**Product:** a battery-powered multirotor surveillance drone with a stabilised ball camera.

**Who needs it, and why**
- A patrol service watches forests, borders and industrial sites from vans. Two-person crews need a camera in the air quickly, in poor weather, and must repair the craft on the road.

**Flight**
- Take-off mass under 25 kg, the limit of its operating class, with 3 kg of payload besides the camera.
- Thrust at least 1.5 times full take-off weight.
- 25 minutes of hover with the camera alone.
- The failure of one motor, one battery or one radio link must not bring it down.

**Size and transport**
- Turning rotors stay within a 2.3 m circle.
- Packed for the van, propellers on: 850 mm wide, 1,000 mm long, 750 mm high.
- One person packs it without unplugging anything or handling loose parts.

**Camera**
- Zoom day camera, thermal camera and laser rangefinder together.
- Pans 150° each way; tilts from 20° up to straight down; keeps the horizon level up to 30° of bank.

**Payload interface**
- Four M4 threads on a 100 mm square under the body, and an M12 A-coded socket with 24 V and CAN.
- A payload 400 mm deep clears the ground.

**Environment and duty**
- IP43, outdoors all year.
- Touchdown at 0.4 m/s on hard ground, at full mass.
- Motors and their controllers are changed without soldering.

**Volume and maker**
- 60 a year.
- The maker is a small aircraft and instrument firm with machining, sheet-metal, plastics, printing and wiring shops, and the trade's usual suppliers of castings, forgings, composites, rubber, mouldings and electronics.

**Design reasoning**

**Loads first**

- Full weight is 25 × 9.81 = 245 N.
- I expect about 7 kgf from a single 28-inch rotor and 11 kgf (108 N) from a coaxial pair, still to be tested. I design each arm for 140 N, 1.3 times that.
- Touchdown at 0.4 m/s brings ½ × 25 × 0.4² = 2 J, plus the weight's work.

**Design decisions**

1. **Eight rotors on four arms.** A flat ring of eight 711 mm propellers needs a radius of at least 929 mm, so it sweeps a 2.57 m circle and is out. A flat six fits in 2.13 m. If one motor fails and its opposite is idled, though, four rotors give 28 kgf for 25 kg. Four coaxial pairs keep 2 × 7 + 2 × 11 = 36 kgf in balance. The price is efficiency, since a pair gives 11 kgf and not 14. The motors stand 659 mm out, so the tips sweep 2 × (659 + 355.5) = 2,029 mm. Shorter arms would soon bring the upper blades into the tail's corners, about 20 mm away.

2. **Arms that fold past each other.** Removable arms would mean unplugging 24 phase leads. Folding all four at 324 mm fails too: front and rear arms would lie on one line, their motor axes 230 mm past each other. The rear arms therefore fold at 324 mm and swing forward along the hull; the front arms fold at 419 mm and swing back outside them. Folded, neighbouring motor plates clear each other by only 1.3 mm.

3. **A screwed collar locks each fold.** A latch would leave its play for the rotors to shake. Fork and tongue are 7075, turned and milled. An M40 x 1.5 collar screws onto the fork and pulls on the tongue's cone, which stands at 60° to the axis, so the butt faces close and the 5 mm hinge pin is spared. Full thrust on a rear arm gives 108 × 0.335 = 36 N m, and the 140 N design load 47 N m. At 30 N m the collar would hold the faces shut only to about 42 N m, so it is tightened to 40 N m with a torque spanner, which should hold them to 42 × 40 / 30 = 56 N m. A spring catch stops the collar backing off by more than one tooth, 1.5 / 30 = 0.05 mm. That exceeds the collar's stretch, about 8,800 × 35 / (450 × 69,000) = 0.01 mm, so friction alone keeps the faces clamped; it must be tested in vibration, or a lock without backlash added.

4. **Two thin plates, far apart.** Two 2 mm plates with a 40 mm gap are some 330 times as stiff in bending as one 4 mm plate. Milled clamps between them hold 28 x 1.2 mm arm tubes. At the outer clamp's edge the moment is 140 × 0.462 = 65 N m; over 649 mm³ that is 100 MPa, well within the 240 MPa yield of 6061-T6. Carbon would be lighter, but the floor plate alone takes 60 pressed nuts and standoffs, which need ductile sheet.

5. **Two batteries, above the centre.** Two 44.4 V, 16 Ah packs hold 1,421 Wh. At an estimated 60 A in hover, 90 % of that lasts 1,279 / 2,664 = 0.48 h, or 29 minutes. Scaled from full thrust, though, hover takes 230 × (21.8 / 44)^1.5 = 80 A and lasts 22 minutes. If a rotor stand confirms that, the craft needs more efficient rotors. Each pack has its own fuse, output switch and 150 A plug, so either one can carry the hover. Full thrust would draw 230 A through that one plug, so the flight controller holds the total under 150 A as soon as a pack drops out. That still leaves at least 44 × 150 / 230 = 28.7 kgf for 24.8 kg.

6. **A three-axis camera under the nose.** Two axes would let the horizon tilt whenever the craft banks. Pan, roll and tilt motors drive directly. Pan has the most to turn, about 0.002 kg m²; reaching 120°/s in 0.1 s takes 0.04 N m against 0.1 N m rated. Fixed stops save the cable from winding up. Four soft mounts hang the gimbal at an estimated 16 Hz, under the rotors' 43 Hz in hover.

7. **Fixed skids with hollow soles.** Retracting legs would clear the view but add drives that can fail. The payload threads end 448 mm above ground, which sets the leg length. Four rubber soles of about 50 N/mm each compress 5.9 of their 7 mm. Each leg then takes 293 N, and its 32 x 0.8 mm strut sees 293 × 202 / 597 = 99 MPa at the socket. A 10 cm drop may reach 290 MPa, so the struts are 7075.

8. **Air in from below, out under the tail.** Four filtered 60 mm fans blow up onto the motor controllers. With half their free flow of 108 m³/h, 80 W of heat warms the air by about 4 K.

**Rotor drive, need against supply**

- Hover at full weight needs about 2.8 × 24.8 / 44 = 1.6 N m a motor. Full thrust needs about 2.8 N m at an assumed 85 % efficiency, so it is for bursts. Each motor is rated 1.9 N m, 3 N m peak, at 3,700 rpm. At 100 rpm/V, 44.4 V gives 4,440 rpm unloaded; the speed under load must be measured.
- Full thrust draws about 230 A, or 29 A for each 60 A controller.
- Two ball bearings carry each shaft.

**How the pieces are made, at 60 sets a year**

- Plates, trays and flat plastic rings: laser-cut from sheet. Battery trays, the camera cradle and the collar catches are then bent. Holes for parts pressed into the metal plates are drilled.
- Clamps, motor mounts, leg sockets and gimbal bars: milled 6061.
- Arms, struts and skids: sawn tube, with cross holes in arms and struts.
- Canopy and belly: vacuum-formed ASA, so all walls have draft.
- Camera ball, skid tees and lead guards: printed PA12, which allows inner posts and grooves.
- Skid caps: moulded EPDM, 240 a year, with every hollow along one pull.
- Bought: motors, propellers, controllers, batteries, cameras, gimbal motors, radios, fans, bearings and fasteners.

**Wires through things that turn**

- Six phase leads, three for each motor, run through each arm and cross the fold in a braided sleeve. Folding draws slack from a coil in the inner tube, and a shock cord takes it back.
- One 2.6 mm gimbal cable passes through the three hollow motor shafts, with a four-turn coil each for pan and tilt.
- 2.4 GHz carries video and commands; 868 MHz carries commands too.

**Order of assembly**

1. Fit electronics and arm saddles to the floor plate.
2. Screw on the belly from below, then the leg sockets.
3. Bond and pin the arms with their wires inside, slide them in through the belly onto the saddles, cap and level them.
4. Lower the deck with its radios and receivers; connect the battery leads through its middle window, then mount the flight controller over it.
5. Add battery trays, skids, fans and gimbal.
6. Fit the packs and test without propellers, then fit canopy and propellers.

**Service**

- Two thumb screws free the canopy.
- Fans drop out downward after four screws and a plug.
- Motor controllers draw off their plugs. The front and rear ones come out through the deck; the other four need it lifted.

**Check against the brief**

| Target | Verdict |
|---|---|
| Under 25 kg with 3 kg payload | To be tested: estimated 24.8 kg |
| Thrust 1.5 times weight | To be tested: 44 / 24.8 = 1.8 |
| 25 min hover | To be tested: 29 min at 60 A, 22 min at 80 A |
| Motor, battery or link loss | To be tested: 28.7 kgf with a pack out, 36 with a motor out, when hover takes 2.8 × 24.8 / 36 = 1.9 N m, the others' full rating |
| 2.3 m circle | Met: 2,029 mm |
| Packed 850 x 1,000 x 750 mm | Met: 728 x 880 x 662 mm, propellers fore and aft |
| One person, no loose parts | Met: the collars are captive; a 41 mm torque spanner is needed |
| Three sensors | Met: zoom, thermal and laser share the ball |
| Camera travel | Met: pan 170° each way, tilt 30° up to 110° down, roll 40° (asked: 150°, 20° to 90°, 30°) |
| Payload interface and depth | Met: four M4 and the M12 socket as asked; 448 - 400 - 6 = 42 mm free at touchdown |
| IP43 | To be tested: the motors' 0.7 mm slots stop a 1 mm wire, but spray can get in |
| Outdoors all year | Not shown: packs and soles must be tested in frost |
| 0.4 m/s touchdown | To be tested: sole stiffness is an estimate |
| Changes without soldering | Met at the controllers, by plugs; those inside the motor mounts aren't in the model yet and must be added |
| 60 a year | Not shown: the shops' hours for five sets a month must be worked out |

**What stays open**

- Hover time may fall short, as decision 5 shows.
- Mass is tight too. I budgeted 19.9 kg ready to fly; the pieces add up to about 21.1 kg before 0.7 kg of cables. The first craft must be weighed, and lightened if the payload takes it past 25 kg.
- The 56 N m that keeps a fold's faces shut is an estimate, and holds only if the crew tightens each collar to its full 40 N m. This needs a proof test at the design load's 47 N m.
- After losing a pack, the craft must be flown gently, on the 28.7 kgf that the 150 A limit leaves it. Whether the other pack's switch stays closed at 230 A until the limit acts must be tested; if not, the packs need stronger switches.
- The skids cross the picture when the camera looks sideways and about 40° down. The buyer must be asked whether that will do.
- Folded, the motor plates pass with 1.3 mm to spare, which an error of 0.2° in a rear arm's fold stop would use up. The first craft must be checked for this, and the front folds moved outward if the plates touch.
- The motors aren't sealed; only varnish and bearing shields keep water out. IP43 also demands that a 1 mm wire can't enter. Vents of 13 mm in the motor plates would cool the motors but let it in, so the plates have none and close the motors' own, which leaves only a 0.7 mm slot at each rotor. That costs 8 × 4.3 g = 0.03 kg, and makes each upper motor's base a bowl about 5 mm deep, in which water can stand. Spray, standing water and the motors' heat in hover must be tested. If water stays, the upper plates need drains under 1 mm with wicks in them, since surface tension can hold 5 mm of water above a bare hole that small.

design.py (build123d, millimetres) builds the pieces and their assembly, and ends with product, the parts list, where each made piece names the folder of its shop programs. Its other words: bodies: what moves as one, the first standing still; joins: how the copies of a body hold; joints: a tree, each at 0 in the pose drawn; stops: copies that meet at the end of a range; couples: gears, screws, belts and cables; cables: drawn only; order: each copy with the way it comes from, and how far; show: about six seconds of the product at work; bends: pressed aside as the other moves; limbs: a latch, tab or flap that bends as part of its piece; yearly: how many are made in a year; spec: the ratings, loads, sizes and flows of such a product; drives: what moves each axis; tools: tool points with their payload; balances: it walks, flies, swims or balances. Part 1 of 4:

FILE: design.py
"""Coaxial X8 surveillance drone: four cross-folding arms, eight rotors, a three-axis ball camera."""
import functools
import math

from build123d import *


# ---- Layout: the nose points to -y, +x is the craft's left side
ARM_Z = 484
ROTOR_R = 659
REAR_FOLD_R, FRONT_FOLD_R = 324, 419
FOLD = 135  # rear arms swing forward along the hull, front arms back outside them
# name, bearing, fold radius, spin of the upper rotor (1: anticlockwise from above), bearings of the upper and lower blades
ARMS = [("rear left", 45, REAR_FOLD_R, 1, 178, 124), ("rear right", 135, REAR_FOLD_R, -1, 184, 57),
        ("front right", 225, FRONT_FOLD_R, 1, 113, 178), ("front left", 315, FRONT_FOLD_R, -1, 89, 191)]
CLEAR = {2: 2.4, 2.5: 2.9, 3: 3.4, 4: 4.5}  # clearance holes
CLINCH_HOLE, INSERT_HOLE = {3: 4.2, 4: 5.4}, 5
LEAD_IN, GLUE_PLAY, PRESS = 0.5, 0.1, 0.02
DOWEL_D, DOWEL_L, DOWEL_OUT, DOWEL_HOLE = 3, 6, 1.8, 3.1
RING_CORD, GROOVE_W = 2, 2.6  # all O-rings
BEND = 3.05  # radius of a bend, in cable diameters
FEED_D, SUPPLY_D, PHASE_D, DATA_D, CORD_D, SIGNAL_D, THIN_D = 6, 3.5, 3.2, 3, 3, 2, 1.4

CANOPY_T = 1.2
RIM_Z, BELT_Z = 499, 512
BELT = [(0, -317), (130, -267), (202, -100), (172.5, 210)]  # widest line, left half
LEANS = [14, 23, 12.5]  # nose, front and rear side facets
SKIRT_DRAFT, EDGE_R, LIP_R = 3, 5, 3
TAIL_EDGE, TAIL_Z, TAIL_LEAN = [(141, 192), (0, 232)], 656, 38
TAIL_CUT_Y, TAIL_CUT = 204, 45
CROWN_Z, CROWN_SLOPE, CROWN_ALONG, CROWN_ACROSS = 657, 5, 3000, 900
WEDGE_Y, WEDGE_Z, WEDGE_FALL, WEDGE_HALF, WEDGE_SPREAD, WEDGE_DRAFT = -146, 639, 3, 27, 10.5, 15
FIN_Y, FIN_RISE, FIN_LEAN, FIN_R = 146, 19, 28, 4
TAIL_T, TAIL_START = 1.5, 11  # vented panel under the tail
TAIL_VENT, TAIL_VENT_PITCH, TAIL_VENTS, TAIL_VENT_Y = (45, 6), 11, 19, 45
RIM_FRAME_T, RIM_FRAME_W = 4, 12
GASKET_T, GASKET_GAP, GASKET_STOP_D = 3, 2, 7  # squeezed by a third, down to a stop at each screw
HOOK_T, HOOK_GRIP, HOOK_HALF, HOOK_SLIDE = 3, 4, 100, 4.5  # the nose hooks under the belly's flange
CANOPY_SCREW_X, CANOPY_SCREW_INSET, THUMB_KNOB, THUMB_L = 135, 7.5, (11, 12), 8  # two thumb screws hold the tail

PLATE_T, FRAME_GAP = 2, 40
FLOOR_TOP = ARM_Z - FRAME_GAP / 2
FLOOR_Z = FLOOR_TOP - PLATE_T
DECK_Z = ARM_Z + FRAME_GAP / 2
DECK_TOP = DECK_Z + PLATE_T
FLOOR_OUTLINE = [(38, -257), (38, -166), (117, -166), (155, -128), (155, 128), (117, 166)]
PLATE_R = 8
CORE_WINDOW, BAY_WINDOW_R, SIDE_WINDOW, SIDE_WINDOW_AT = 68, 110, 40, (118, 68)
SPOKE_WINDOW, SPOKE_WINDOW_R, FLANK_WINDOW, FLANK_WINDOW_AT = (26, 56), 58, (26, 44), (59, 126)  # lighten the floor
CAP_WINDOW, CAP_WINDOW_R, BOARD_WINDOW, TERMINAL_WINDOW = (28, 34), 143, (22, 62), (66, 28, 5)  # lighten the deck; the last lets a driver at the battery terminals
CLAMP_RS, CLAMP_BOLT, CLAMP_W, CLAMP_T, CLAMP_GAP = (110, 192), 18, 46, 10, 0.6
CLAMP_SPAN, CLAMP_WALL, CLAMP_CORNER, CLAMP_POCKET_R, SADDLE_WEB = CLAMP_RS[1] - CLAMP_RS[0], 1.8, 2, 5.5, 3
CAP_SCREW_X, CAP_TAP, HEAD_HOLE = 11, 9, 8
SPACER_D, SPACER_TAP = 8, 10
NOSE_POSTS = [(32, -201), (22, -241)]  # tie the deck's nose to the floor's, so that its first mode lies over 130 Hz

# ---- Belly shell
SHELL_T = 1.5
POST_D, POST_L, HANGER_POST_L, CATCH_POST_L = 6, 10, 30, 50
BELLY_Z = FLOOR_Z - POST_L - SHELL_T
FLANGE_TOP, FLANGE_INSET, FLANGE_W = 505, 2.2, 13
RIM_FRAME_Z = FLANGE_TOP + GASKET_GAP
BELLY_DRAFTS, BELLY_CORNER, BELLY_EDGE_R, FLANGE_R = [30, 19, 10, 20], 12, 8, 2  # nose, front side, rear side, tail
BELLY_ARM_HOLE, BELLY_POST_HOLE, BELLY_STRUT_HOLE, BELLY_STRUT_SHIFT = 30, 7, (54, 64, 3), 3.5  # a strut socket's flange passes from below
ARM_SEAL_T, ARM_SEAL_R, ARM_SEAL_L = 1.5, 205, 36  # squeezed by a third in the belly's hole
STRUT_SEAL, STRUT_SEAL_HOLE, STRUT_SEAL_T = (66, 76, 10), (42.5, 36.6), 2
BELLY_POSTS, LIMITER_D, BELLY_WASHER = [(146, -48), (146, 48), (50, 155)], 4.5, (9, 0.8)
PAYLOAD_PITCH, PAYLOAD_POST_D, PAYLOAD_POST_L, PAYLOAD_HOLE = 100, 7.1, 16, 8  # four M4 on a square
FAN_W, FAN_T, FAN_CORNER, FAN_PITCH, FAN_BORE, FAN_HOLE, FAN_PLAY = 60, 10, 4, 50, 57, 4.5, 0.5  # 60 mm fan frame; it passes up through the belly
FAN_HUB, FAN_STRUT, FAN_BLADES, FAN_BLADE_ANGLE, FILTER_T, FAN_POST_L = 25, 2, 7, 30, SHELL_T, 10
TAIL_MESH = (212, 56, 0.5)
BUTTON_AT, *LAMPS = (128, 72), (128, -72), (-128, -72)  # each under a side window of the floor plate
OUTLET_AT, BACKUP_AERIAL_AT, *AERIALS = (-110, -62), (-110, 62), (110, 62), (110, -62)
BUTTON_HOLE, LAMP_HOLE, AERIAL_D, AERIAL_L, BACKUP_AERIAL_L = 12.2, 8.2, 10, 70, 80
PANEL_THREAD, PANEL_DEPTH, TAG_X, TAG_L, BUTTON_TRAVEL = 12, 18, 2, 5, 1.5
SWITCH_Z, SWITCH_CASE, SWITCH_BUSH, SWITCH_HOLE = 480, (13.2, 12.2, 9.7), (6, 9), 6.5  # the main switch, in the tail wall
SWITCH_SEAL, SWITCH_SEAT = (10, 1), 0.8  # its sealing washer, squeezed by a fifth
LEVER_PIVOT, LEVER_BALL, LEVER_STEM, LEVER_GRIP, LEVER_SWING = 6.9, 4, (2.4, 5), (5, 10), 25

TUBE_D, INNER_WALL, OUTER_WALL, TUBE_ROOT_R = 28, 1.2, 1, 100  # walls and root
SEAT_D = TUBE_D + GLUE_PLAY
RELIEF_BORE, RELIEF_L, RELIEF_GRIP = 9.8, 6, 0.4  # grips the six phase leads and their shock cord at the tube's root
TAIL_D, BARREL_D, LAND_D, LAND_X = 33, 38, 39, -32
THREAD_D, THREAD_PITCH, THREAD_X = 40, 1.5, (-24, -16.5)  # M40 x 1.5 on the fork
UNDERCUT_D, UNDERCUT_W = 37.7, 2.6  # the thread's relief
GROOVE_D, GROOVE_X = 36.4, 22  # O-ring 33 x 2 in the collar's nose, squeezed by 15 %
CONE_X, CONE_ANGLE, TAIL_TIP_D, TAIL_TIP_L = 16, 60, 30.5, 5  # the tongue's cone, and its lead-in for the collar
FORK_END, FORK_SEAT = -62, -24
TONGUE_END, TONGUE_SEAT = 50, 20
TAIL_TIP_BREAK = 0.3  # chamfer on the rim of the tongue's tail
HOLLOW_D, END_WALL, WIRE_BORE, LINER_BORE, LINER_L = 26, 10.5, 16, 14, 7
BRAID_D, BRAID_X = 11.4, (-55, END_WALL + RELIEF_L)  # sleeve over the leads in the fold
PIN_OFFSET, PIN_D, PIN_L = 12.5, 5, 22  # the pin's ends lie under the barrel, clear of the collar
PIN_MOUTH_D, PIN_MOUTH_Z, DRILL_POINT = 6.5, 11.5, 118  # leads the pin in
KNUCKLE_R, KNUCKLE_FILLET, KNUCKLE_RELIEF, EAR_W = 5.5, 2.75, 8, 16.5
SLOT_W, SLOT_R, SLOT_FLARE = EAR_W + 0.2, 4.5, 0.8
DRAG_BORE, DRAG_L, DRAG_GRIP = 4.6, 5, 0.1  # friction sleeve between the bushes: the pin squeezes its wall by a fifth
BUSH_D, BUSH_OVERSIZE, BUSH_L, BUSH_LEAD = 7.02, 0.03, 5, 0.3  # the seat leaves room for its anodising and for an m6 pin
TONGUE_PEG, PEG_HOLE = 38, 4.2  # locating screws
COLLAR_D, COLLAR_NOSE, COLLAR_END, COLLAR_NOSE_D, GRIP_D, GRIP_L = 45, 18, 27, 39, 47, 10  # the grip's knurl
COLLAR_THREAD, COLLAR_RELIEF, COLLAR_BORE, COLLAR_PLAY, COLLAR_TRAVEL = (-23, -15), 3, BARREL_D + 0.1, 0.2, 60
MOUTH_D, MOUTH_LEAD, SPANNER_FLATS, SPANNER_X = 41.2, 1.2, 41, 10
RATCHET_TEETH, RATCHET_RAMP, RATCHET_L, RATCHET_R = 30, 25, 4, 0.5  # inside the collar's mouth
CATCH_T, CATCH_W, CATCH_X, CATCH_SCREWS, CATCH_SEAT = 0.5, 9, (FORK_END + 0.2, LAND_X - 0.4), (-59, -53.8), 16.1  # spring catch on a flat of the fork's tail
CATCH_KNEE, CATCH_ANGLE, CATCH_BEND, CATCH_PRESS = -50.3, 17, 2, 3.2
PAWL_W, PAWL_L, PAWL_BITE = 2, 4, 0.7  # the catch's tip

# ---- Motor mount, about the rotor axis with x outward
MOUNT_X, MOUNT_W, MOUNT_H, MOUNT_WALL, MOUNT_CORNER = (-67, 53), 44, 36, 1.6, 6
SLEEVE_END, SLEEVE_D, SLEEVE_SEAT, MOUNT_PORT = -111, 34, -67, 22
BAND_D, BAND_W = 38, 16
LUG_W, LUG_DEPTH, PINCH_Z, SLIT_W, SLIT_L = 16, 26, -21, 3, 32  # slit
MOUNT_SCREWS, MOUNT_BOSS_R, MOUNT_BOSS_CORNER, MOUNT_POCKET_R, MOUNT_BACK, MOUNT_TAP = (47, 17), 3.5, 1.5, 5.2, 4, 8
MOTOR_PLATE_D, MOTOR_VENT_D, MOTOR_VENT_R, MOTOR_VENT_ANGLES = 88, 13, 30, (62, 90, 118, 242, 270, 298)  # the plate closes the vents in the motor's base, so that no 1 mm wire can enter
GROMMET_X, GROMMET_HOLE, GROMMET_BORE, GROMMET_FLANGE, GROMMET_LIP, GROMMET_SKIN = -51.5, 16, 12, 21, 2, 0.8
LEAD_RISE_X, LEAD_PITCH, POTTING_Z = -54, 3.3, (-3.5, 1.5)  # the motor's three leads in their grommet

# ---- Outrunner, 100 rpm/V, from its mounting face
MOTOR_D, MOTOR_H, MOTOR_PCD, MOTOR_LEAD_Z = 87, 26, 36, 5
MOTOR_SHAFT, MOTOR_HUB, MOTOR_BEARING, MOTOR_BEARING_Z = 12, 27, (21, 5), (3, 14)  # 6801
STATOR_D, SLOTS, POLES, MAGNET_RING_Z = 79, 36, 42, (8, 22)

# ---- Propeller 28 x 9.2, four of each hand so that their torques cancel: radius, chord, thickness, blade angle
BLADE = [(10, 22, 7.5, 0), (30, 28, 7, 5), (55, 43, 7, 10), (85, 53, 6, 12.5), (120, 52, 5.2, 12), (160, 46, 4.5, 11), (200, 39, 3.8, 10),
         (240, 32, 3.2, 8.5), (280, 26, 2.6, 7.5), (320, 18, 2, 6.5), (355.5, 9, 1.2, 5.5)]
AEROFOIL = [(0.08, 0.4, -0.25), (0.35, 0.62, -0.38), (0.7, 0.4, -0.16)]  # share of the chord; back and face as shares of the thickness
PROP_HUB_D, PROP_HUB_H, PROP_PILOT, PROP_PCD, PROP_PLATE_D, PROP_PLATE_T = 34, 10, 10, 23, 32, 1.5

SKID_X, SKID_D, SKID_WALL, SKID_HALF = 344, 35, 0.8, 410
CAP_D, CAP_L, CAP_END, CAP_R, CAP_BORE = 40, 105, 6, 12, SKID_D + GLUE_PLAY
SOLE_D, SOLE_BORE, SOLE_DROP, SOLE_L = 13, 7, 23.5, 80  # hollow cushion under each cap, 50 N/mm
SKID_Z = SOLE_DROP + SOLE_D / 2
STRUT_Y, STRUT_LEAN, STRUT_D, STRUT_WALL, STRUT_L = 130, 30, 32, 0.8, 451
TEE_D, TEE_L, TEE_SHOULDER, TEE_SPIGOT, TEE_HOLLOW, TEE_PIN_Z, TEE_PLAY = 39.5, 140, 26, 45, 24, 48, 0.3  # spigot and pin
LEG_L = (FLOOR_Z - SKID_Z) / math.cos(math.radians(STRUT_LEAN))
SOCKET_X = SKID_X - LEG_L * math.sin(math.radians(STRUT_LEAN))
SOCKET_SEAT = LEG_L - TEE_SHOULDER - STRUT_L
SOCKET_W, SOCKET_BODY, SOCKET_L, SOCKET_D, SOCKET_BORE, SOCKET_HOLLOW = 38, 27, 94, 36, STRUT_D + 0.2, 30
SOCKET_EARS, SOCKET_EAR_T, SOCKET_SCREW_Y = 62, 7, 25
SOCKET_SCREWS_X = (-10, STRUT_Y - SOCKET_SCREW_Y - SOCKET_X)  # one screw lies under the arm's axis
SOCKET_BOLT, SOCKET_SPOT_D, SOCKET_SPOT_W = 80, 10, 34.6

# ---- Batteries and electronics
PACK, PACK_Y, PACK_R = (225, 160, 70), 108, 4
TRAY_T, TRAY_PLAY, TRAY_LIP, TRAY_BEND, TRAY_CORNER = 0.8, 0.8, 20, 1.5, 6
PACK_WINDOW = [(55, -61), (55, -11), (75, 9), (75, 61)]  # in tray and deck, from the pack's middle
PAD, PAD_Y = (200, 14, 8), 71
PACK_Z = DECK_TOP + TRAY_T + PAD[2]
STRAP_X, STRAP_W, STRAP_T = 28, 25, 1.5
STRAP_SPAN = PACK[1] + 2 * (TRAY_PLAY + TRAY_T)
DECK_OUTLINE = [(20, -281), (52, -230), (160, -122), (160, 122), (91, PACK_Y + STRAP_SPAN / 2)]
ESC, ESC_R, ESC_SIDE, ESC_HOLES = (66, 38, 26), 119, 21, (25, 14.5)
ESC_PLUGS = {"supply": (15.6, 21, 7.2), "phase": (20.6, 12.5, 6)}  # Amass XT60 and MR60: width, level and pitch of the pins
ESC_PLUG_H, ESC_PLUG_L, ESC_NOSE_L, ESC_SIGNAL = 8, 14, 7, (90, 21)
ESC_FIN_GAP, ESC_FIN_H, ESC_FIN_PITCH, ESC_FIN_GAPS = 3, 7, 4.5, 5
STANDOFF_L, BOARD_HOLE, UNIT_FOOT, UNIT_WELL = 8, 3.2, 4, 6.5
PDB_W, PDB_CHAMFER, PDB_T, PDB_POST = 92, 12, 2, 34
PDB_FEED, PDB_OUT_R, PDB_OUT_SIDE, PDB_OUT_PITCH, PDB_AUX_SIDE, PDB_SENSE, PDB_HOLD, TERMINAL_H = (28, 9), 40, 14.5, 7, 2.5, (0, 33), (0, 41), 17
PDB_Z = FLOOR_Z + STANDOFF_L
CONVERTER, CONVERTER_AT, CONVERTER_POSTS = (42, 88, 1.6), (139, 66), (15, 40)
CONVERTER_PLUGS = {"in": (-3, -38.5, 3.96), "5V": (-11, -30.5, 2), "12V": (11, -30.5, 2.5)}  # place and pitch: JST VH, PH and XH, so that no plug fits another's socket
CONVERTER_Z = DECK_Z + STANDOFF_L
SUPPLY, SUPPLY_Y, SUPPLY_SCREW = (48, 44, 20), -194, 17  # 24 V for gimbal and payload
FUSES, FUSES_AT, FUSES_POST = (26, 58, 1.6), (-57, -135), 25
FUSE_PLUGS = {"in": (0, -15.5, 3.96), "gimbal": (-6.5, 17, 2.5), "payload": (6.5, 17, 2)}  # JST VH, XH and PH
SIDE_PORT_AT, NOSE_PORT_AT, PORT_D = (137, -35), (33, -222), GROMMET_HOLE  # the leads' plugs pass through its grommet
INLET, INLET_X, INLET_SCREW, PLUG_L, PLUG_NOSE = (22, 40, 26), 134, 16, 20, (16, 34, 14)  # two 8 mm bullets, and signal pins between them
LEAD_WINDOW, LEAD_WINDOW_X, LEAD_WINDOW_R = (52, 40), 76, 6
LEAD_GUARD_WALL, LEAD_GUARD_FLANGE, LEAD_GUARD_T, LEAD_GUARD_UNDER = 2, 3, 1.5, 1
DAMPER_D, DAMPER_H, DAMPER_STUD, DAMPER_END, GIMBAL_DAMPER_WALL, PILOT_DAMPER_WALL = 12, 14, 6, 9, 1.4, 0.8  # 16 Hz and 21 Hz, under the rotors' 43 Hz in hover
PILOT_DAMPERS, PILOT_TRAY, PILOT_WINDOW, PILOT, PILOT_SCREW = (36, 17), (86, 45), 36, (60, 44, 20), 24
PILOT_SOCKET, PILOT_COLUMN, PILOT_ROWS = (3, 5.5, 3.5), 7, (4.5, 10, 15.5)
PILOT_Z = DECK_TOP + DAMPER_H + PLATE_T
RADIO, RADIO_AT, RADIO_SCREW = (38, 52, 18), (138, -77), (14, -21)
BACKUP, BACKUP_AT, BACKUP_SCREW = (38, 26, 14), (-138, 64), (14, 0)
RECEIVERS, RECEIVER_D, RECEIVER_H, RECEIVER_PCD = [(0, -258, 270), (-138, 100, 195)], 44, 15, 32  # place, and bearing of the first post
MAST_FLATS, MAST_L, MAST_STUD = 5.5, 80, 5  # the receivers stand above the packs
STABILISER, STABILISER_Y, STABILISER_SCREW = (44, 26, 14), -208, 16

# ---- Gimbal, about the centre of the ball
BALL_Y, BALL_D, BALL_WALL, BALL_FLAT, BALL_TILT = -232, 120, 2, 53, -15
WINDOWS = {"day": (-19, 17), "thermal": (19, 17), "range": (0, -27)}
WINDOW_D, WINDOW_T, WINDOW_Y, WINDOW_LEDGE, WINDOW_PLAY, WELL_FLARE = 30, 1.5, -42.5, 1.5, 0.3, 25  # square to the lenses, at the foot of flared wells
BALL_SCREWS, BALL_POST_D, BALL_PILOT = [(0, 42), (22, -26), (-22, -26)], 7, 2.3
BALL_LIP, BALL_LIP_T, BALL_LIP_PLAY, BALL_SEAM, BALL_GASKET_T = 3, 1.2, 0.3, 1, 1.5
BALL_SQUEEZE, BREATHER_AT, BREATHER_HOLE, BREATHER_D = 0.4, (12, -15), 3, 8
TILT_STOPS, TILT_LUG_R, TILT_LUG_D, TILT_LUG_H = (-32, 112), 23, 5, 4  # two lugs on the ball meet the yoke
PAN_STOP_R, PAN_STOP_ANGLE, PAN_STOP_L, PAN_STUD_L = 24, 20, 20, 12  # a pin in the pan arm meets a stud in the hanger
ROLL_STOP, ROLL_STOP_L = (6, 25), 30  # two pins in the pan arm meet the yoke
SERVO_D, SERVO_H, SERVO_PCD, SERVO_BORE, SERVO_PILOT, SERVO_FLARE = 35, 20, 20, 6, 1, 4
BAR_T, BAR_W, BAR_BEND, BAR_HOLE, RACE_W, RACE_DEPTH = 6, 26, 20, 14, 5, 4  # cable race
GUARD_BORE, GUARD_L, LOOM_D, BUNG_SQUEEZE, BUNG_Z = 12, 3, 2.6, 0.35, (5, 9)  # a bush lines the cable hole behind each stator and centres it
YOKE_IN, YOKE_BACK, YOKE_KNEE = 54, 63, (34, 25)
PAN_UNDER, PAN_KNEE = 70, (35, 54)
PAN_BACK = YOKE_BACK + BAR_T + SERVO_H
HANGER, HANGER_Y, HANGER_PITCH, HANGER_R, HANGER_WINDOW = (90, 86), -218, 60, 10, (34, 20)
CATCH_HOLE, CATCH_WASHER = 9, (12, 1)  # two posts catch the hanger if a damper tears
HANGER_Z = FLOOR_Z - HANGER_POST_L - DAMPER_H - PLATE_T
BALL_Z = HANGER_Z - SERVO_H - BAR_T - PAN_UNDER
IDLER, AXLE_SEAT, IDLER_SEAT = (8, 16, 5), 8.005, 16.01  # sealed bearing 688-2RS: pressed onto the axle's k5 seat, floating in the yoke's greased H7 bore
CRADLE_T, CRADLE_BEND, CRADLE_WEB, CRADLE_IDLER, CRADLE_LEG = 2, 2, 24, -48, 30
CRADLE_MOTOR = YOKE_IN - SERVO_H
GLANDS = [(SERVO_D, 39, 42, 42), (IDLER[0], -48.2, -50.6, 15)]  # O-rings on the tilt rotor and the axle: shaft, the boss's inner end, the groove's middle, the boss's diameter
CRADLE_CREST = [(26, 15), (26, 30), (6, 47), (-6, 47), (-26, 30), (-26, 15)]
CRADLE_KEEL = [(-26, -15), (-26, -31), (-14, -36), (14, -36), (26, -31), (26, -15)]
CRADLE_ACCESS, AXLE_NUT_HOLE = 5, CLINCH_HOLE[4]
AXLE_HEAD, AXLE_THREAD, AXLE_SLOT = (11, 2.5), 6, (1.5, 1.2)
CAMERAS = {"day": (32, 32, 46), "thermal": (21, 21, 44), "range": (26, 24, 50)}
CAMERA_SCREWS = {"day": (0, 7), "thermal": (0, 7), "range": (7, 0)}
LENS_D, LENS_Y, HUB, HUB_Z = 26, WINDOW_Y + 0.5, (40, 4, 10), -7

LOW = (Align.CENTER, Align.CENTER, Align.MIN)
HIGH = (Align.CENTER, Align.CENTER, Align.MAX)
SIDES = (1, -1)


def sin(degrees):
    return math.sin(math.radians(degrees))


def cos(degrees):
    return math.cos(math.radians(degrees))


def tan(degrees):
    return math.tan(math.radians(degrees))


def polar(r, bearing, side=0):
    """The point r out along a bearing and side to its left."""
    return (r * cos(bearing) - side * sin(bearing), r * sin(bearing) + side * cos(bearing))


def corners(x, y):
    return [(a * x, b * y) for b in SIDES for a in SIDES]


def pair(x, y):
    return [(x, y), (-x, -y)]


def both_halves(points):
    """An outline from its left half, nose first."""
    return points + [(-x, y) for x, y in reversed(points) if x]


def belt_line(inset):
    """The corners of the hull's plan, that far inside the belt."""
    points = [Vector(*p) for p in both_halves(BELT)]
    inward = [Vector(a.Y - b.Y, b.X - a.X).normalized() for a, b in zip(points, points[1:] + points[:1])]
    moved = [p + (m + n) * (inset / (1 + m.dot(n))) for p, m, n in zip(points, inward[-1:] + inward, inward)]
    return [(p.X, p.Y) for p in moved]


# ---- Hole patterns that several pieces share
# The inner bolts bear on the cap itself, so the arms stay clamped when the deck is lifted.
INNER_BOLTS, CAP_SCREWS, OUTER_BOLTS = ([polar(r, arm[1], side * CLAMP_BOLT) for arm in ARMS for side in SIDES] for r in (CLAMP_RS[0], CLAMP_RS[0] + CAP_SCREW_X, CLAMP_RS[1]))
SPACER_BOLTS = [p for x in SOCKET_SCREWS_X for p in corners(SOCKET_X + x, STRUT_Y + SOCKET_SCREW_Y)]
TIE_POSTS = [(side * x, y) for x, y in NOSE_POSTS for side in SIDES]
SOCKET_SCREWS = [p for x in SOCKET_SCREWS_X for p in corners(SOCKET_X + x, STRUT_Y - SOCKET_SCREW_Y)]
SADDLE_HOLES = sorted({(round(u - CLAMP_RS[0], 2), side * round(v, 2)) for u, v in (polar(x, -45, y) for x, y in SOCKET_SCREWS[::4]) for side in SIDES})
TRAY_HOLES = [([(x, y - PACK_Y) for x, y in points if y > 0], d) for points, d in ((CAP_SCREWS + SPACER_BOLTS, CLEAR[4]), (INNER_BOLTS, HEAD_HOLE))]
FLOOR_DOWELS = [polar(r, arm[1]) for arm in ARMS for r in CLAMP_RS] + [p for side in SIDES for p in corners(SOCKET_X, STRUT_Y + side * SOCKET_SCREW_Y)]
HANGER_POSTS = [(x, HANGER_Y + y) for x, y in corners(HANGER_PITCH / 2, HANGER_PITCH / 2)]
CATCH_POSTS = [(side * HANGER_PITCH / 2, HANGER_Y) for side in SIDES]
PAYLOAD_POSTS = corners(PAYLOAD_PITCH / 2, PAYLOAD_PITCH / 2)
BAYS = (0, 90, 180, 270)
FAN_SCREWS = [polar(BAY_WINDOW_R + x, bay, y) for bay in BAYS for x, y in corners(FAN_PITCH / 2, FAN_PITCH / 2)]
SHELL_POSTS = [(side * x, y) for x, y in BELLY_POSTS for side in SIDES]
ESC_BAYS = [(arm[1] + side * 45, -side) for arm in ARMS for side in SIDES]  # bay and side, upper motor first
ESC_SCREWS = [polar(ESC_R + end * ESC_HOLES[0], bay, side * (ESC_SIDE - end * ESC_HOLES[1])) for bay, side in ESC_BAYS for end in SIDES]  # the two corners that clear the fan
FLOOR_NUTS = ESC_SCREWS + [(side * SUPPLY_SCREW, SUPPLY_Y) for side in SIDES]
FLOOR_BOARD_SCREWS = corners(PDB_POST, PDB_POST) + [(FUSES_AT[0], FUSES_AT[1] + side * FUSES_POST) for side in SIDES]
CONVERTER_SCREWS = [(side * (CONVERTER_AT[0] + x), side * (CONVERTER_AT[1] + y)) for side in SIDES for x, y in corners(*CONVERTER_POSTS)]
UNIT_SCREWS = [(u + x, v + y) for (u, v), screws in ((RADIO_AT, RADIO_SCREW), (BACKUP_AT, BACKUP_SCREW), ((0, STABILISER_Y), (STABILISER_SCREW, 0)), *[((side * INLET_X, 0), (INLET_SCREW, 0)) for side in SIDES])
               for x, y in pair(*screws)]
DECK_PORTS = [(0, BALL_Y), *pair(*SIDE_PORT_AT), *[(side * NOSE_PORT_AT[0], NOSE_PORT_AT[1]) for side in SIDES]]
RECEIVER_HOLES = [polar(RECEIVER_PCD / 2, 120 * k) for k in range(3)]
MASTS = [(x + u, y + v) for x, y, bearing in RECEIVERS for u, v in (polar(RECEIVER_PCD / 2, bearing + 120 * k) for k in range(3))]
DECK_NUTS = UNIT_SCREWS + corners(*PILOT_DAMPERS)
FLOOR_CLINCHES = [(INNER_BOLTS + OUTER_BOLTS, CLINCH_HOLE[4]), (FLOOR_NUTS + FLOOR_BOARD_SCREWS + FAN_SCREWS, CLINCH_HOLE[3]), (PAYLOAD_POSTS, PAYLOAD_POST_D), (FLOOR_DOWELS, DOWEL_HOLE)]
DECK_CLINCHES = [(DECK_NUTS + CONVERTER_SCREWS, CLINCH_HOLE[3])]
PAN_STOP = polar(PAN_STOP_R, 90 - PAN_STOP_ANGLE)  # beside the cable race; the stud stands opposite
PAN_STUD = (-PAN_STOP[0], -PAN_STOP[1])
SERVO_SCREWS = [polar(SERVO_PCD / 2, 60 + 120 * k) for k in range(3)]  # the cable leaves along +x, between two of them
MOTOR_SCREWS = [polar(MOTOR_PCD / 2, 45 + 90 * k) for k in range(4)]
PROP_SCREWS = [polar(PROP_PCD / 2, 45 + 90 * k) for k in range(4)]
LENS_SCREWS = [(WINDOWS[n][0] + side * x, WINDOWS[n][1] + side * z) for n, (x, z) in CAMERA_SCREWS.items() for side in SIDES]
CANOPY_SCREWS = [(side * CANOPY_SCREW_X, BELT[-1][1] - CANOPY_SCREW_INSET) for side in SIDES]
TAIL_PLANE = Plane((0, TAIL_CUT_Y, RIM_Z)).rotated((TAIL_CUT, 0, 0))
SOCKET_FACE = Plane.XY.rotated((0, STRUT_LEAN, 0))
SWITCH_FACE = Plane((0, BELT[-1][1] - FLANGE_INSET - FLANGE_W - (FLANGE_TOP - SHELL_T - SWITCH_Z) * tan(BELLY_DRAFTS[-1]), SWITCH_Z)).rotated((-90 - BELLY_DRAFTS[-1], 0, 0))  # z points out of the tail wall


# ---- Shells
def facet(a, b, z, lean, inset=0):
    """The plane through the level line a-b at height z that leans inward by lean, and its mirror image."""
    along = (Vector(*b) - Vector(*a)).normalized()
    normal = Vector(along.Y, -along.X, tan(lean)).normalized()
    at = Vector(*a, z) - normal * inset
    return [Plane((side * at.X, at.Y, at.Z), z_dir=(side * normal.X, normal.Y, normal.Z)) for side in SIDES]


def creases(part, angle):
    """The edges where two faces meet at more than that angle."""
    beside = {}
    for face in part.faces():
        for edge in face.edges():
            beside.setdefault(edge, []).append(face.normal_at(edge @ 0.5))
    return [edge for edge, normals in beside.items() if normals[0].get_angle(normals[-1]) > angle]


@functools.cache
def canopy_body(inset, bottom):
    """The canopy as a solid, inset under its skin, down to bottom."""
    with BuildPart() as crown:
        with BuildSketch(Plane.YZ.rotated((0, -25, 0))):
            with Locations((0, CROWN_ACROSS - CROWN_ALONG)):
                Circle(CROWN_ALONG - inset)
            with Locations((0, CROWN_ACROSS - 150)):
                Rectangle(900, 400, mode=Mode.INTERSECT)
        revolve(axis=Axis.Y, revolution_arc=50)
    with BuildPart() as fin:
        with BuildSketch(Plane(Pos(0, FIN_Y - WEDGE_Y, 0) * Rot(FIN_RISE + WEDGE_FALL + 90, 0, 0)).offset(-200)) as ridge:
            Polygon((-90 * tan(FIN_LEAN), -90), (90 * tan(FIN_LEAN), -90), (0, 0), align=None)
            fillet(ridge.vertices().sort_by(Axis.Y)[-1], FIN_R)
            if inset:
                offset(amount=-inset)
        extrude(amount=230)
    with BuildPart() as wedge:
        with BuildSketch(Plane.XY.offset(-inset)):
            with Locations((0, 220)):
                Rectangle(500, 520)
        extrude(amount=80)
        for plane in facet((WEDGE_HALF, 0), (WEDGE_HALF + tan(WEDGE_SPREAD), 1), 0, -WEDGE_DRAFT, -inset):
            split(bisect_by=plane, keep=Keep.BOTTOM)
        fillet(wedge.edges().group_by(Axis.Z)[0].filter_by(Axis.X, reverse=True), EDGE_R - CANOPY_T + inset)
        add(fin.part, mode=Mode.SUBTRACT)
    with BuildPart() as body:
        add(Pos(0, 0, CROWN_Z) * Rot(CROWN_SLOPE, 0, 0) * Pos(0, 0, -CROWN_ACROSS) * crown.part)
        split(bisect_by=Plane.XY.offset(bottom), keep=Keep.TOP)
        for a, b, lean in zip(BELT, BELT[1:], LEANS):
            for plane in facet(a, b, BELT_Z, lean, inset) + facet(a, b, BELT_Z, SKIRT_DRAFT, inset):
                split(bisect_by=plane, keep=Keep.BOTTOM)
        for plane in facet(*TAIL_EDGE, TAIL_Z, TAIL_LEAN, inset):
            split(bisect_by=plane, keep=Keep.BOTTOM)
        fillet(body.edges().filter_by(lambda e: e.bounding_box().max.Z > bottom + 1), EDGE_R - inset)
        add(Pos(0, WEDGE_Y, WEDGE_Z) * Rot(-WEDGE_FALL, 0, 0) * wedge.part, mode=Mode.SUBTRACT)
        fillet([edge for edge in creases(body.part, 40) if edge.bounding_box().min.Z > BELT_Z], LIP_R - inset)
    return body.part


def make_canopy():
    with BuildPart() as canopy:
        add(canopy_body(0, RIM_Z))
        add(canopy_body(CANOPY_T, RIM_Z - 5), mode=Mode.SUBTRACT)
        split(bisect_by=TAIL_PLANE, keep=Keep.TOP)
    return canopy.part


def make_tail_panel():
    rim = section(TAIL_PLANE.to_local_coords(canopy_body(0, RIM_Z)), Plane.XY)
    with BuildPart() as panel:
        with BuildSketch():
            add(rim)
            split(bisect_by=Plane.XZ.offset(-TAIL_START), keep=Keep.BOTTOM)
            with Locations((0, TAIL_VENT_Y)), GridLocations(TAIL_VENT_PITCH, 0, TAIL_VENTS, 1):
                SlotOverall(*TAIL_VENT, rotation=90, mode=Mode.SUBTRACT)
        extrude(amount=TAIL_T, dir=(0, 0, 1))
    return panel.part


def hull_plan(inset, radius):
    with BuildSketch() as plan:
        Polygon(*belt_line(inset), align=None)
        fillet(plan.vertices(), radius)
    return plan.sketch


def seam_ring(inset, width, thickness, hole):
    with BuildPart() as ring:
        with BuildSketch():
            add(hull_plan(inset, EDGE_R))
            add(hull_plan(inset + width, EDGE_R), mode=Mode.SUBTRACT)
            with Locations(*CANOPY_SCREWS):
                Circle(hole / 2, mode=Mode.SUBTRACT)
        extrude(amount=thickness)
    return ring.part


def make_rim_frame():
    return seam_ring(CANOPY_T, RIM_FRAME_W, RIM_FRAME_T, INSERT_HOLE)


def make_gasket():
    return seam_ring(FLANGE_INSET + 0.3, RIM_FRAME_W - 2, GASKET_T, GASKET_STOP_D - 0.4)


HOOK_TOP = FLANGE_TOP - SHELL_T


def make_nose_hook():
    """Solvent-welded inside the canopy's skirt."""
    with BuildPart() as hook:
        with BuildSketch():
            add(hull_plan(CANOPY_T - (BELT_Z - HOOK_TOP) * tan(SKIRT_DRAFT), EDGE_R))
            add(hull_plan(FLANGE_INSET + HOOK_GRIP, EDGE_R), mode=Mode.SUBTRACT)
            Rectangle(2 * HOOK_HALF, -BELT[0][1], align=(Align.CENTER, Align.MAX), mode=Mode.INTERSECT)
        extrude(amount=HOOK_T)
    return hook.part


@functools.cache
def belly_body(inset):
    top, bottom = FLANGE_TOP - SHELL_T + inset, BELLY_Z + inset
    mouth = belt_line(FLANGE_INSET + FLANGE_W)
    with BuildPart() as tub:
        with BuildSketch(Plane.XY.offset(bottom)):
            Polygon(*belt_line(0), align=None)
        extrude(amount=top - bottom)
        for a, b, draft in zip(mouth, mouth[1:], BELLY_DRAFTS):
            for plane in facet(a, b, FLANGE_TOP - SHELL_T, -draft, inset):
                split(bisect_by=plane, keep=Keep.BOTTOM)
        fillet(tub.edges().filter_by(Plane.XY, reverse=True), BELLY_CORNER - inset)
        fillet(tub.faces().sort_by(Axis.Z)[0].edges(), BELLY_EDGE_R - inset)
        with BuildSketch(Plane.XY.offset(top)):
            Polygon(*belt_line(-20 - inset), align=None)
        extrude(amount=10 + inset)
        fillet(tub.faces().filter_by(Plane.XY).sort_by(Axis.Z)[1].inner_wires()[0].edges(), FLANGE_R + inset)
    return tub.part


BELLY_STRUT_X = SOCKET_X + BELLY_STRUT_SHIFT
FAN_HATCH = (FAN_W + 2 * FAN_PLAY, FAN_W + 2 * FAN_PLAY, FAN_CORNER + FAN_PLAY)
BELLY_HOLES = [(p, d) for points, d in ((SHELL_POSTS, LIMITER_D + 0.1), (HANGER_POSTS + CATCH_POSTS, BELLY_POST_HOLE), (PAYLOAD_POSTS, PAYLOAD_HOLE),
                                        ([*LAMPS, *AERIALS, BACKUP_AERIAL_AT], LAMP_HOLE), ([BUTTON_AT, OUTLET_AT], BUTTON_HOLE), ([(0, BALL_Y)], PORT_D)) for p in points]


def make_belly():
    with BuildPart() as belly:
        add(belly_body(0))
        add(belly_body(SHELL_T), mode=Mode.SUBTRACT)
        with BuildSketch():
            add(hull_plan(FLANGE_INSET, EDGE_R))
            with Locations(*CANOPY_SCREWS):
                Circle(CLEAR[4] / 2, mode=Mode.SUBTRACT)
        extrude(amount=BELT_Z, mode=Mode.INTERSECT)
        with BuildSketch(Plane.XY.offset(BELLY_Z)):
            for at, d in BELLY_HOLES:
                with Locations(at):
                    Circle(d / 2)
            with Locations(*corners(BELLY_STRUT_X, STRUT_Y)):
                RectangleRounded(*BELLY_STRUT_HOLE)
            with PolarLocations(BAY_WINDOW_R, len(BAYS)):
                RectangleRounded(*FAN_HATCH)
        extrude(amount=2 * SHELL_T, both=True, mode=Mode.SUBTRACT)
        with Locations(SWITCH_FACE):
            Cylinder(SWITCH_HOLE / 2, 4 * SHELL_T, mode=Mode.SUBTRACT)
        for bearing in (45, 135):
            with Locations(Pos(0, 0, ARM_Z) * Rot(0, 0, bearing) * Rot(0, 90, 0)):
                Cylinder(BELLY_ARM_HOLE / 2, 2 * REAR_FOLD_R, mode=Mode.SUBTRACT)
    return belly.part


def make_strut_seal():
    with BuildPart() as seal:
        with BuildSketch():
            RectangleRounded(*STRUT_SEAL)
            with Locations(((FLOOR_Z - BELLY_Z + STRUT_SEAL_T / 2) * tan(STRUT_LEAN) - BELLY_STRUT_SHIFT, 0)):
                Rectangle(*STRUT_SEAL_HOLE, mode=Mode.SUBTRACT)
        extrude(amount=STRUT_SEAL_T)
    return seal.part


# ---- Centre frame
def make_floor_plate():
    with BuildPart() as plate:
        with BuildSketch() as plan:
            Polygon(*both_halves(FLOOR_OUTLINE), align=None)
            fillet(plan.vertices(), PLATE_R)
            Circle(CORE_WINDOW / 2, mode=Mode.SUBTRACT)
            with PolarLocations(BAY_WINDOW_R, len(BAYS)):
                Circle(FAN_BORE / 2, mode=Mode.SUBTRACT)
            with PolarLocations(SPOKE_WINDOW_R, len(BAYS)):
                RectangleRounded(*SPOKE_WINDOW, PLATE_R, mode=Mode.SUBTRACT)
            with Locations(*corners(*FLANK_WINDOW_AT)[:3]):  # the fuse board stands in the fourth place
                RectangleRounded(*FLANK_WINDOW, PLATE_R, mode=Mode.SUBTRACT)
            for points, d in ((corners(*SIDE_WINDOW_AT), SIDE_WINDOW), ([(0, BALL_Y)], PORT_D), (SPACER_BOLTS + SOCKET_SCREWS + TIE_POSTS, CLEAR[4]), (HANGER_POSTS + CATCH_POSTS + SHELL_POSTS, CLEAR[3]),
                              *FLOOR_CLINCHES):
                with Locations(*points):
                    Circle(d / 2, mode=Mode.SUBTRACT)
        extrude(amount=PLATE_T)
    return plate.part


def pack_window():
    with BuildSketch() as window:
        Polygon(*both_halves(PACK_WINDOW), align=None)
        fillet(window.vertices(), PLATE_R)
    return window.sketch


def make_deck_plate():
    strap_y = [side * (PACK_Y + end * (STRAP_SPAN + STRAP_T) / 2) for side, end in ((1, -1), (-1, -1), (-1, 1))]
    with BuildPart() as plate:
        with BuildSketch() as plan:
            Polygon(*both_halves(DECK_OUTLINE), align=None)
            fillet(plan.vertices(), PLATE_R)
            with Locations(*pair(LEAD_WINDOW_X, 0)):
                RectangleRounded(*LEAD_WINDOW, LEAD_WINDOW_R, mode=Mode.SUBTRACT)
            with Locations(*[Rot(0, 0, turn) * Pos(0, PACK_Y) for turn in (0, 180)]):
                add(pack_window(), mode=Mode.SUBTRACT)
            with PolarLocations(CAP_WINDOW_R, len(ARMS), ARMS[0][1]):
                RectangleRounded(*CAP_WINDOW, PLATE_R, mode=Mode.SUBTRACT)
            with Locations(*pair(*CONVERTER_AT)):
                RectangleRounded(*BOARD_WINDOW, PLATE_R, mode=Mode.SUBTRACT)
            RectangleRounded(*TERMINAL_WINDOW, mode=Mode.SUBTRACT)
            with Locations(*[(side * STRAP_X, y) for y in strap_y for side in SIDES]):
                RectangleRounded(STRAP_W + 0.6, 2 * STRAP_T, 0.5, mode=Mode.SUBTRACT)
            for points, d in ((CAP_SCREWS + OUTER_BOLTS + SPACER_BOLTS + TIE_POSTS, CLEAR[4]), (INNER_BOLTS, HEAD_HOLE), (DECK_PORTS, PORT_D), (MASTS, CLEAR[3]), *DECK_CLINCHES):
                with Locations(*points):
                    Circle(d / 2, mode=Mode.SUBTRACT)
        extrude(amount=PLATE_T)
    return plate.part


def make_lead_guard():
    """Lines a lead window, so that no lead can touch the deck's edge; z = 0 is the deck's top."""
    def outline(grow):
        return LEAD_WINDOW[0] + 2 * grow, LEAD_WINDOW[1] + 2 * grow, LEAD_WINDOW_R + grow

    with BuildPart() as guard:
        for grow, height in ((LEAD_GUARD_FLANGE, LEAD_GUARD_T), (-2 * GLUE_PLAY, -PLATE_T - LEAD_GUARD_UNDER)):
            with BuildSketch():
                RectangleRounded(*outline(grow))
                RectangleRounded(*outline(-LEAD_GUARD_WALL), mode=Mode.SUBTRACT)
            extrude(amount=height)
        fillet([edge for end in (0, -1) for edge in guard.faces().sort_by(Axis.Z)[end].inner_wires()[0].edges()], LEAD_GUARD_WALL / 2)
    return guard.part


def clamp_plan():
    with BuildSketch() as plan, Locations((CLAMP_SPAN / 2, 0)):
        RectangleRounded(CLAMP_SPAN + CLAMP_T, CLAMP_W, CLAMP_CORNER)
    return plan.sketch


def clamp_pocket(start):
    with BuildSketch() as pocket, Locations(((start + CLAMP_SPAN) / 2, 0)):
        RectangleRounded(CLAMP_SPAN - start - CLAMP_T, CLAMP_W - 2 * CLAMP_WALL, CLAMP_POCKET_R)
    return pocket.sketch


def clamp_half(pocket_start, web):
    """Two seats for the tube, joined by walls that carry the arm's moment into the plates; x runs outward from the inner bolts."""
    ends = (-CLAMP_T / 2, CLAMP_SPAN + CLAMP_T / 2)
    with BuildPart() as half:
        extrude(Pos(0, 0, CLAMP_GAP / 2) * clamp_plan(), (FRAME_GAP - CLAMP_GAP) / 2)
        extrude(clamp_pocket(pocket_start), FRAME_GAP / 2 - web, mode=Mode.SUBTRACT)
        add(turned([(ends[0], 0), (ends[0], TUBE_D + 2 * LEAD_IN), (ends[0] + LEAD_IN, TUBE_D), (ends[1] - LEAD_IN, TUBE_D), (ends[1], TUBE_D + 2 * LEAD_IN), (ends[1], 0)]), mode=Mode.SUBTRACT)
        with Locations(*[(x, side * CLAMP_BOLT) for x in (0, CLAMP_SPAN) for side in SIDES]):
            Hole(CLEAR[4] / 2)
    return half.part


def make_root_saddle():
    """The lower half; its web backs the floor plate over the strut socket."""
    with BuildPart() as saddle:
        add(clamp_half(0, SADDLE_WEB))
        with Locations(*SADDLE_HOLES):
            Hole(CLINCH_HOLE[4] / 2)
        with Locations((0, 0), (CLAMP_SPAN, 0)):
            Hole((DOWEL_D - PRESS) / 2)
    return saddle.part


def make_root_cap():
    with BuildPart() as cap:
        add(clamp_half(CAP_SCREW_X, 0))
        with Locations((0, 0, FRAME_GAP / 2), *[(CAP_SCREW_X, side * CLAMP_BOLT, FRAME_GAP / 2) for side in SIDES]):
            Hole(2, CAP_TAP)  # M4, for the locating screw and the deck
    return cap.part


def make_battery_tray():
    inside = [size + 2 * TRAY_PLAY for size in PACK[:2]]
    with BuildPart() as tray:
        for plane, span, length in ((Plane.XZ, inside[0], inside[1]), (Plane.YZ, inside[1], inside[0])):
            with BuildSketch(plane):
                RectangleRounded(span + 2 * TRAY_T, 3 * TRAY_LIP, TRAY_BEND + TRAY_T, align=(Align.CENTER, Align.MIN))
                with Locations((0, TRAY_T)):
                    RectangleRounded(span, 3 * TRAY_LIP, TRAY_BEND, align=(Align.CENTER, Align.MIN), mode=Mode.SUBTRACT)
                Rectangle(2 * span, 2 * TRAY_LIP, mode=Mode.INTERSECT)
            extrude(amount=length / 2 - TRAY_CORNER, both=True)
        with BuildSketch():
            add(pack_window())
            for points, d in TRAY_HOLES:
                with Locations(*points):
                    Circle(d / 2)
        extrude(amount=TRAY_T, mode=Mode.SUBTRACT)
    return tray.part


def make_battery_pad():
    with BuildPart() as pad:
        with BuildSketch():
            RectangleRounded(*PAD[:2], 3)
        extrude(amount=PAD[2])
    return pad.part


def make_pilot_tray():
    with BuildPart() as tray:
        with BuildSketch():
            RectangleRounded(*PILOT_TRAY, 5)
            RectangleRounded(PILOT_WINDOW, PILOT_WINDOW, 4, mode=Mode.SUBTRACT)
            with Locations(*corners(*PILOT_DAMPERS), *[(side * PILOT_SCREW, side * PILOT_DAMPERS[1]) for side in SIDES]):
                Circle(CLEAR[3] / 2, mode=Mode.SUBTRACT)
        extrude(amount=PLATE_T)
    return tray.part


def make_power_board():
    with BuildPart() as board:
        with BuildSketch() as plan:
            Rectangle(PDB_W, PDB_W)
            chamfer(plan.vertices(), PDB_CHAMFER)
            with Locations(*corners(PDB_POST, PDB_POST)):
                Circle(BOARD_HOLE / 2, mode=Mode.SUBTRACT)
        extrude(amount=PDB_T)
    return board.part


def small_board(size, holes):
    with BuildPart() as board:
        with BuildSketch():
            Rectangle(*size[:2])
            with Locations(*holes):
                Circle(BOARD_HOLE / 2, mode=Mode.SUBTRACT)
        extrude(amount=size[2])
    return board.part


def make_converter_board():
    return small_board(CONVERTER, corners(*CONVERTER_POSTS))


def make_fuse_board():
    return small_board(FUSES, pair(0, FUSES_POST))


# ---- Arms; x runs outward along the tube
def turned(profile, axis=Axis.X):
    """A body of revolution from (position along the axis, diameter) points."""
    with BuildPart() as part:
        with BuildSketch(Plane.XZ):
            Polygon(*[(along, d / 2) if axis == Axis.X else (d / 2, along) for along, d in profile], align=None)
        revolve(axis=axis)
    return part.part


def drilled_tube(d, wall, length, holes):
    """A tube along x; holes: position, diameter and direction of each cross hole."""
    with BuildPart() as tube:
        with BuildSketch(Plane.YZ):
            Circle(d / 2)
            Circle(d / 2 - wall, mode=Mode.SUBTRACT)
        extrude(amount=length)
        for x, hole, way in holes:
            with Locations(Plane((x, 0, 0), z_dir=way)):
                Cylinder(hole / 2, 2 * d, mode=Mode.SUBTRACT)
    return tube.part


def inner_tube(fold_r):
    length = fold_r + FORK_SEAT - TUBE_ROOT_R
    return TUBE_D, INNER_WALL, length, [(CLAMP_RS[0] - TUBE_ROOT_R, PEG_HOLE, (0, 0, 1)), *[(length + x - FORK_SEAT, CLEAR[2.5], (0, 1, 0)) for x in CATCH_SCREWS]]


def outer_tube(fold_r):
    length = ROTOR_R + SLEEVE_SEAT - fold_r - TONGUE_SEAT
    return TUBE_D, OUTER_WALL, length, [(TONGUE_PEG - TONGUE_SEAT, PEG_HOLE, (0, 1, 0)), (length + BAND_X - SLEEVE_SEAT, PEG_HOLE, (0, 0, 1))]

BAND_X = SLEEVE_END + BAND_W / 2
STRUT = STRUT_D, STRUT_WALL, STRUT_L, [(TEE_PIN_Z - TEE_SHOULDER, 4, (0, 1, 0)), (LEG_L - SOCKET_BOLT - TEE_SHOULDER, CLEAR[4], (0, 1, 0))]
SKID = SKID_D, SKID_WALL, 2 * (SKID_HALF - CAP_R), []


def make_rear_inner_tube():
    return drilled_tube(*inner_tube(REAR_FOLD_R))


def make_front_inner_tube():
    return drilled_tube(*inner_tube(FRONT_FOLD_R))


def make_rear_outer_tube():
    return drilled_tube(*outer_tube(REAR_FOLD_R))


def make_front_outer_tube():
    return drilled_tube(*outer_tube(FRONT_FOLD_R))


def knuckle(way):
    """The end of a hinge half, in plan: way is 1 for the tongue and -1 for the fork. The bevels meet when the arm is folded."""
    bevel, back = (180 - FOLD) / 2, way * CONE_X
    with BuildSketch() as half:
        Polygon((0, -LAND_D / 2), (0, PIN_OFFSET), (back, PIN_OFFSET + CONE_X * tan(bevel)), (back, -LAND_D / 2), align=None)
        with Locations((0, PIN_OFFSET)):
            Circle(KNUCKLE_R)
        fillet([v for v in half.vertices() if abs(math.dist((v.X, v.Y), (0, PIN_OFFSET)) - KNUCKLE_R) < 0.01 and (abs(v.X) < 0.01 or abs(v.Y - PIN_OFFSET - KNUCKLE_R * sin(bevel)) < 0.01)], KNUCKLE_FILLET)
    return half.sketch


def knuckle_waste(way):
    with BuildSketch() as waste:
        Rectangle(2 * CONE_X, LAND_D)
        add(knuckle(way), mode=Mode.SUBTRACT)
    return waste.sketch


def on_cone(d):
    """The point of the tongue's cone, and of the collar's, at that diameter."""
    return CONE_X + (BARREL_D - d) / 2 / tan(CONE_ANGLE), d


# The collar screws onto the fork and pulls on the tongue's cone, which draws the butt faces together. A 41 mm torque spanner with 40 N m on greased faces gives 8.8 kN, so that they stay shut at the arm's design load.
#   Over the last turns the catch clicks in the collar's ratchet; the collar can go back by one tooth, 0.05 mm, and no further until a thumb presses the catch down on the fork's land.
COLLAR_SLEEVE, NOSE_BORE = COLLAR_THREAD[1] + COLLAR_RELIEF, TAIL_D + COLLAR_PLAY
PAWL_R = MOUTH_D / 2 + PAWL_BITE
CATCH_RISE = PAWL_R - CATCH_T - CATCH_SEAT
CATCH_FLAT_END = CATCH_KNEE + 2
FORK_OUTSIDE = [(FORK_END, TAIL_D - 2 * LEAD_IN), (FORK_END + LEAD_IN, TAIL_D), (LAND_X, TAIL_D), (LAND_X, LAND_D - 2 * LEAD_IN), (LAND_X + LEAD_IN, LAND_D), (THREAD_X[0] - UNDERCUT_W, LAND_D),
                (THREAD_X[0] - UNDERCUT_W, UNDERCUT_D), (THREAD_X[0], UNDERCUT_D), (THREAD_X[0], THREAD_D), (THREAD_X[1] - 1, THREAD_D), (THREAD_X[1], BARREL_D), (KNUCKLE_R + 1, BARREL_D)]
FORK_INSIDE = [(FORK_END, SEAT_D + 2 * LEAD_IN), (FORK_END + LEAD_IN, SEAT_D), (FORK_SEAT, SEAT_D), (FORK_SEAT, HOLLOW_D), (-END_WALL, HOLLOW_D), (-END_WALL, WIRE_BORE), (KNUCKLE_R + 1, WIRE_BORE)]
TONGUE_OUTSIDE = [(TONGUE_END, TAIL_TIP_D - 2 * TAIL_TIP_BREAK), (TONGUE_END - TAIL_TIP_BREAK, TAIL_TIP_D), (TONGUE_END - TAIL_TIP_L, TAIL_D),
                  on_cone(TAIL_D), on_cone(BARREL_D), (-KNUCKLE_R - 1, BARREL_D)]
TONGUE_INSIDE = [(TONGUE_END, SEAT_D + 2 * LEAD_IN), (TONGUE_END - LEAD_IN, SEAT_D), (TONGUE_SEAT, SEAT_D), (TONGUE_SEAT, HOLLOW_D), (END_WALL, HOLLOW_D), (END_WALL, WIRE_BORE), (-KNUCKLE_R - 1, WIRE_BORE)]
COLLAR_OUTSIDE = [(LAND_X, GRIP_D - 2 * LEAD_IN), (LAND_X + LEAD_IN, GRIP_D), (LAND_X + GRIP_L - 1, GRIP_D), (LAND_X + GRIP_L, COLLAR_D), (COLLAR_NOSE, COLLAR_D), (COLLAR_END, COLLAR_NOSE_D)]
COLLAR_INSIDE = [(LAND_X, MOUTH_D + 2 * MOUTH_LEAD), (LAND_X + MOUTH_LEAD, MOUTH_D), (COLLAR_THREAD[0] - LEAD_IN, MOUTH_D), (COLLAR_THREAD[0], THREAD_D), (COLLAR_THREAD[1], THREAD_D),
                 (COLLAR_THREAD[1], THREAD_D + 2 * COLLAR_PLAY), (COLLAR_SLEEVE, THREAD_D + 2 * COLLAR_PLAY), (COLLAR_SLEEVE, COLLAR_BORE), on_cone(COLLAR_BORE), on_cone(NOSE_BORE), (COLLAR_END, NOSE_BORE)]


def make_hinge_fork():
    with BuildPart() as fork:
        add(turned(FORK_OUTSIDE + FORK_INSIDE[::-1]))
        with BuildSketch():
            add(knuckle_waste(-1))
            with Locations((0, PIN_OFFSET)):
                Circle((PIN_D - PRESS) / 2)
        extrude(amount=BARREL_D, both=True, mode=Mode.SUBTRACT)
        with Locations((0, PIN_OFFSET, PIN_MOUTH_Z)):
            add(turned([(0, 0), (0, PIN_D - PRESS), ((PIN_MOUTH_D - PIN_D) / 2 / tan(DRILL_POINT / 2), PIN_MOUTH_D), (BARREL_D, PIN_MOUTH_D), (BARREL_D, 0)], Axis.Z), mode=Mode.SUBTRACT)
        with BuildSketch(Plane.YZ.offset(-KNUCKLE_RELIEF)):  # slot for the tongue's ear
            RectangleRounded(BARREL_D, SLOT_W, SLOT_R, align=(Align.MIN, Align.CENTER))
        extrude(amount=2 * KNUCKLE_RELIEF, mode=Mode.SUBTRACT)
        with BuildSketch(Plane.XZ), Locations((KNUCKLE_R - SLOT_FLARE, 0)):  # its lead-in
            Polygon((0, SLOT_W / 2), (0, -SLOT_W / 2), (2 * SLOT_FLARE, -SLOT_W / 2 - 2 * SLOT_FLARE), (2 * SLOT_FLARE, SLOT_W / 2 + 2 * SLOT_FLARE), align=None)
        extrude(amount=-BARREL_D, mode=Mode.SUBTRACT)
        with Locations((CATCH_FLAT_END, -CATCH_SEAT)):  # flat for the catch
            Box(TAIL_D, TAIL_D, TAIL_D, align=(Align.MAX, Align.MAX, Align.CENTER), mode=Mode.SUBTRACT)
        with Locations(*[Plane((x, 0, 0), z_dir=(0, -1, 0)) for x in CATCH_SCREWS]):
            Cylinder(1.25, TAIL_D, align=LOW, mode=Mode.SUBTRACT)  # M2.5
    return fork.part


def make_hinge_tongue():
    with BuildPart() as tongue:
        add(turned(TONGUE_OUTSIDE + TONGUE_INSIDE[::-1]))
        with BuildSketch():
            add(knuckle_waste(1))
            with Locations((0, PIN_OFFSET)):
                Circle(BUSH_D / 2)
        extrude(amount=BARREL_D, both=True, mode=Mode.SUBTRACT)
        for side in SIDES:  # room for the fork's ears
            with BuildSketch(Plane.XY.offset(side * EAR_W / 2)), Locations((0, PIN_OFFSET)):
                Circle(KNUCKLE_RELIEF)
            extrude(amount=side * BARREL_D, mode=Mode.SUBTRACT)
        chamfer(tongue.edges().filter_by(GeomType.CIRCLE).filter_by(lambda e: abs(e.radius - BUSH_D / 2) < 0.01), BUSH_LEAD)
        with Locations(Plane((TONGUE_PEG, 0, 0), z_dir=(0, -1, 0))):
            Cylinder(2, TAIL_D, align=LOW, mode=Mode.SUBTRACT)  # M4
    return tongue.part


def ratchet_tooth(away=0):
    """One gap of the ratchet, that far inside its walls, about the pawl on +x: up the steep flank, which meets the pawl when the collar is undone, and down the ramp."""
    foot, flank, ramp = MOUTH_D / 2 - RATCHET_R - 0.2, away - PAWL_W / 2, PAWL_R - away / cos(RATCHET_RAMP)
    return [(foot, flank), (ramp + (PAWL_W / 2 - flank) * tan(RATCHET_RAMP), flank), (foot, PAWL_W / 2 + (ramp - foot) / tan(RATCHET_RAMP))]


def make_lock_collar():
    with BuildSketch() as gap:
        Polygon(*ratchet_tooth(), align=None)
        fillet(gap.vertices().sort_by(Axis.X)[-1], RATCHET_R)
    with BuildPart() as collar:
        add(turned(COLLAR_OUTSIDE + COLLAR_INSIDE[::-1]))
        with Locations((GROOVE_X, 0)):
            Cylinder(GROOVE_D / 2, GROOVE_W, rotation=(0, 90, 0), mode=Mode.SUBTRACT)
        with BuildSketch(Plane.YZ.offset(LAND_X)), PolarLocations(0, RATCHET_TEETH):
            add(gap.sketch)
        extrude(amount=RATCHET_L, mode=Mode.SUBTRACT)
        with BuildSketch(Plane.YZ.offset(SPANNER_X)):
            Rectangle(GRIP_D, GRIP_D)
            Rectangle(SPANNER_FLATS, GRIP_D, mode=Mode.SUBTRACT)
        extrude(amount=COLLAR_END - SPANNER_X, mode=Mode.SUBTRACT)
    return collar.part


def catch_plan(longer=0):
    """longer: what the slope adds to it in the flat."""
    with BuildSketch() as plan:
        with Locations((CATCH_X[0], 0)):
            RectangleRounded(CATCH_X[1] - CATCH_X[0] + longer, CATCH_W, 1, align=(Align.MIN, Align.CENTER))
        with Locations((CATCH_X[1] + longer, 0)):
            Rectangle(2 * PAWL_L, PAWL_W)
        with Locations(*[(x, 0) for x in CATCH_SCREWS]):
            Circle(CLEAR[2.5] / 2, mode=Mode.SUBTRACT)
    return plan.sketch
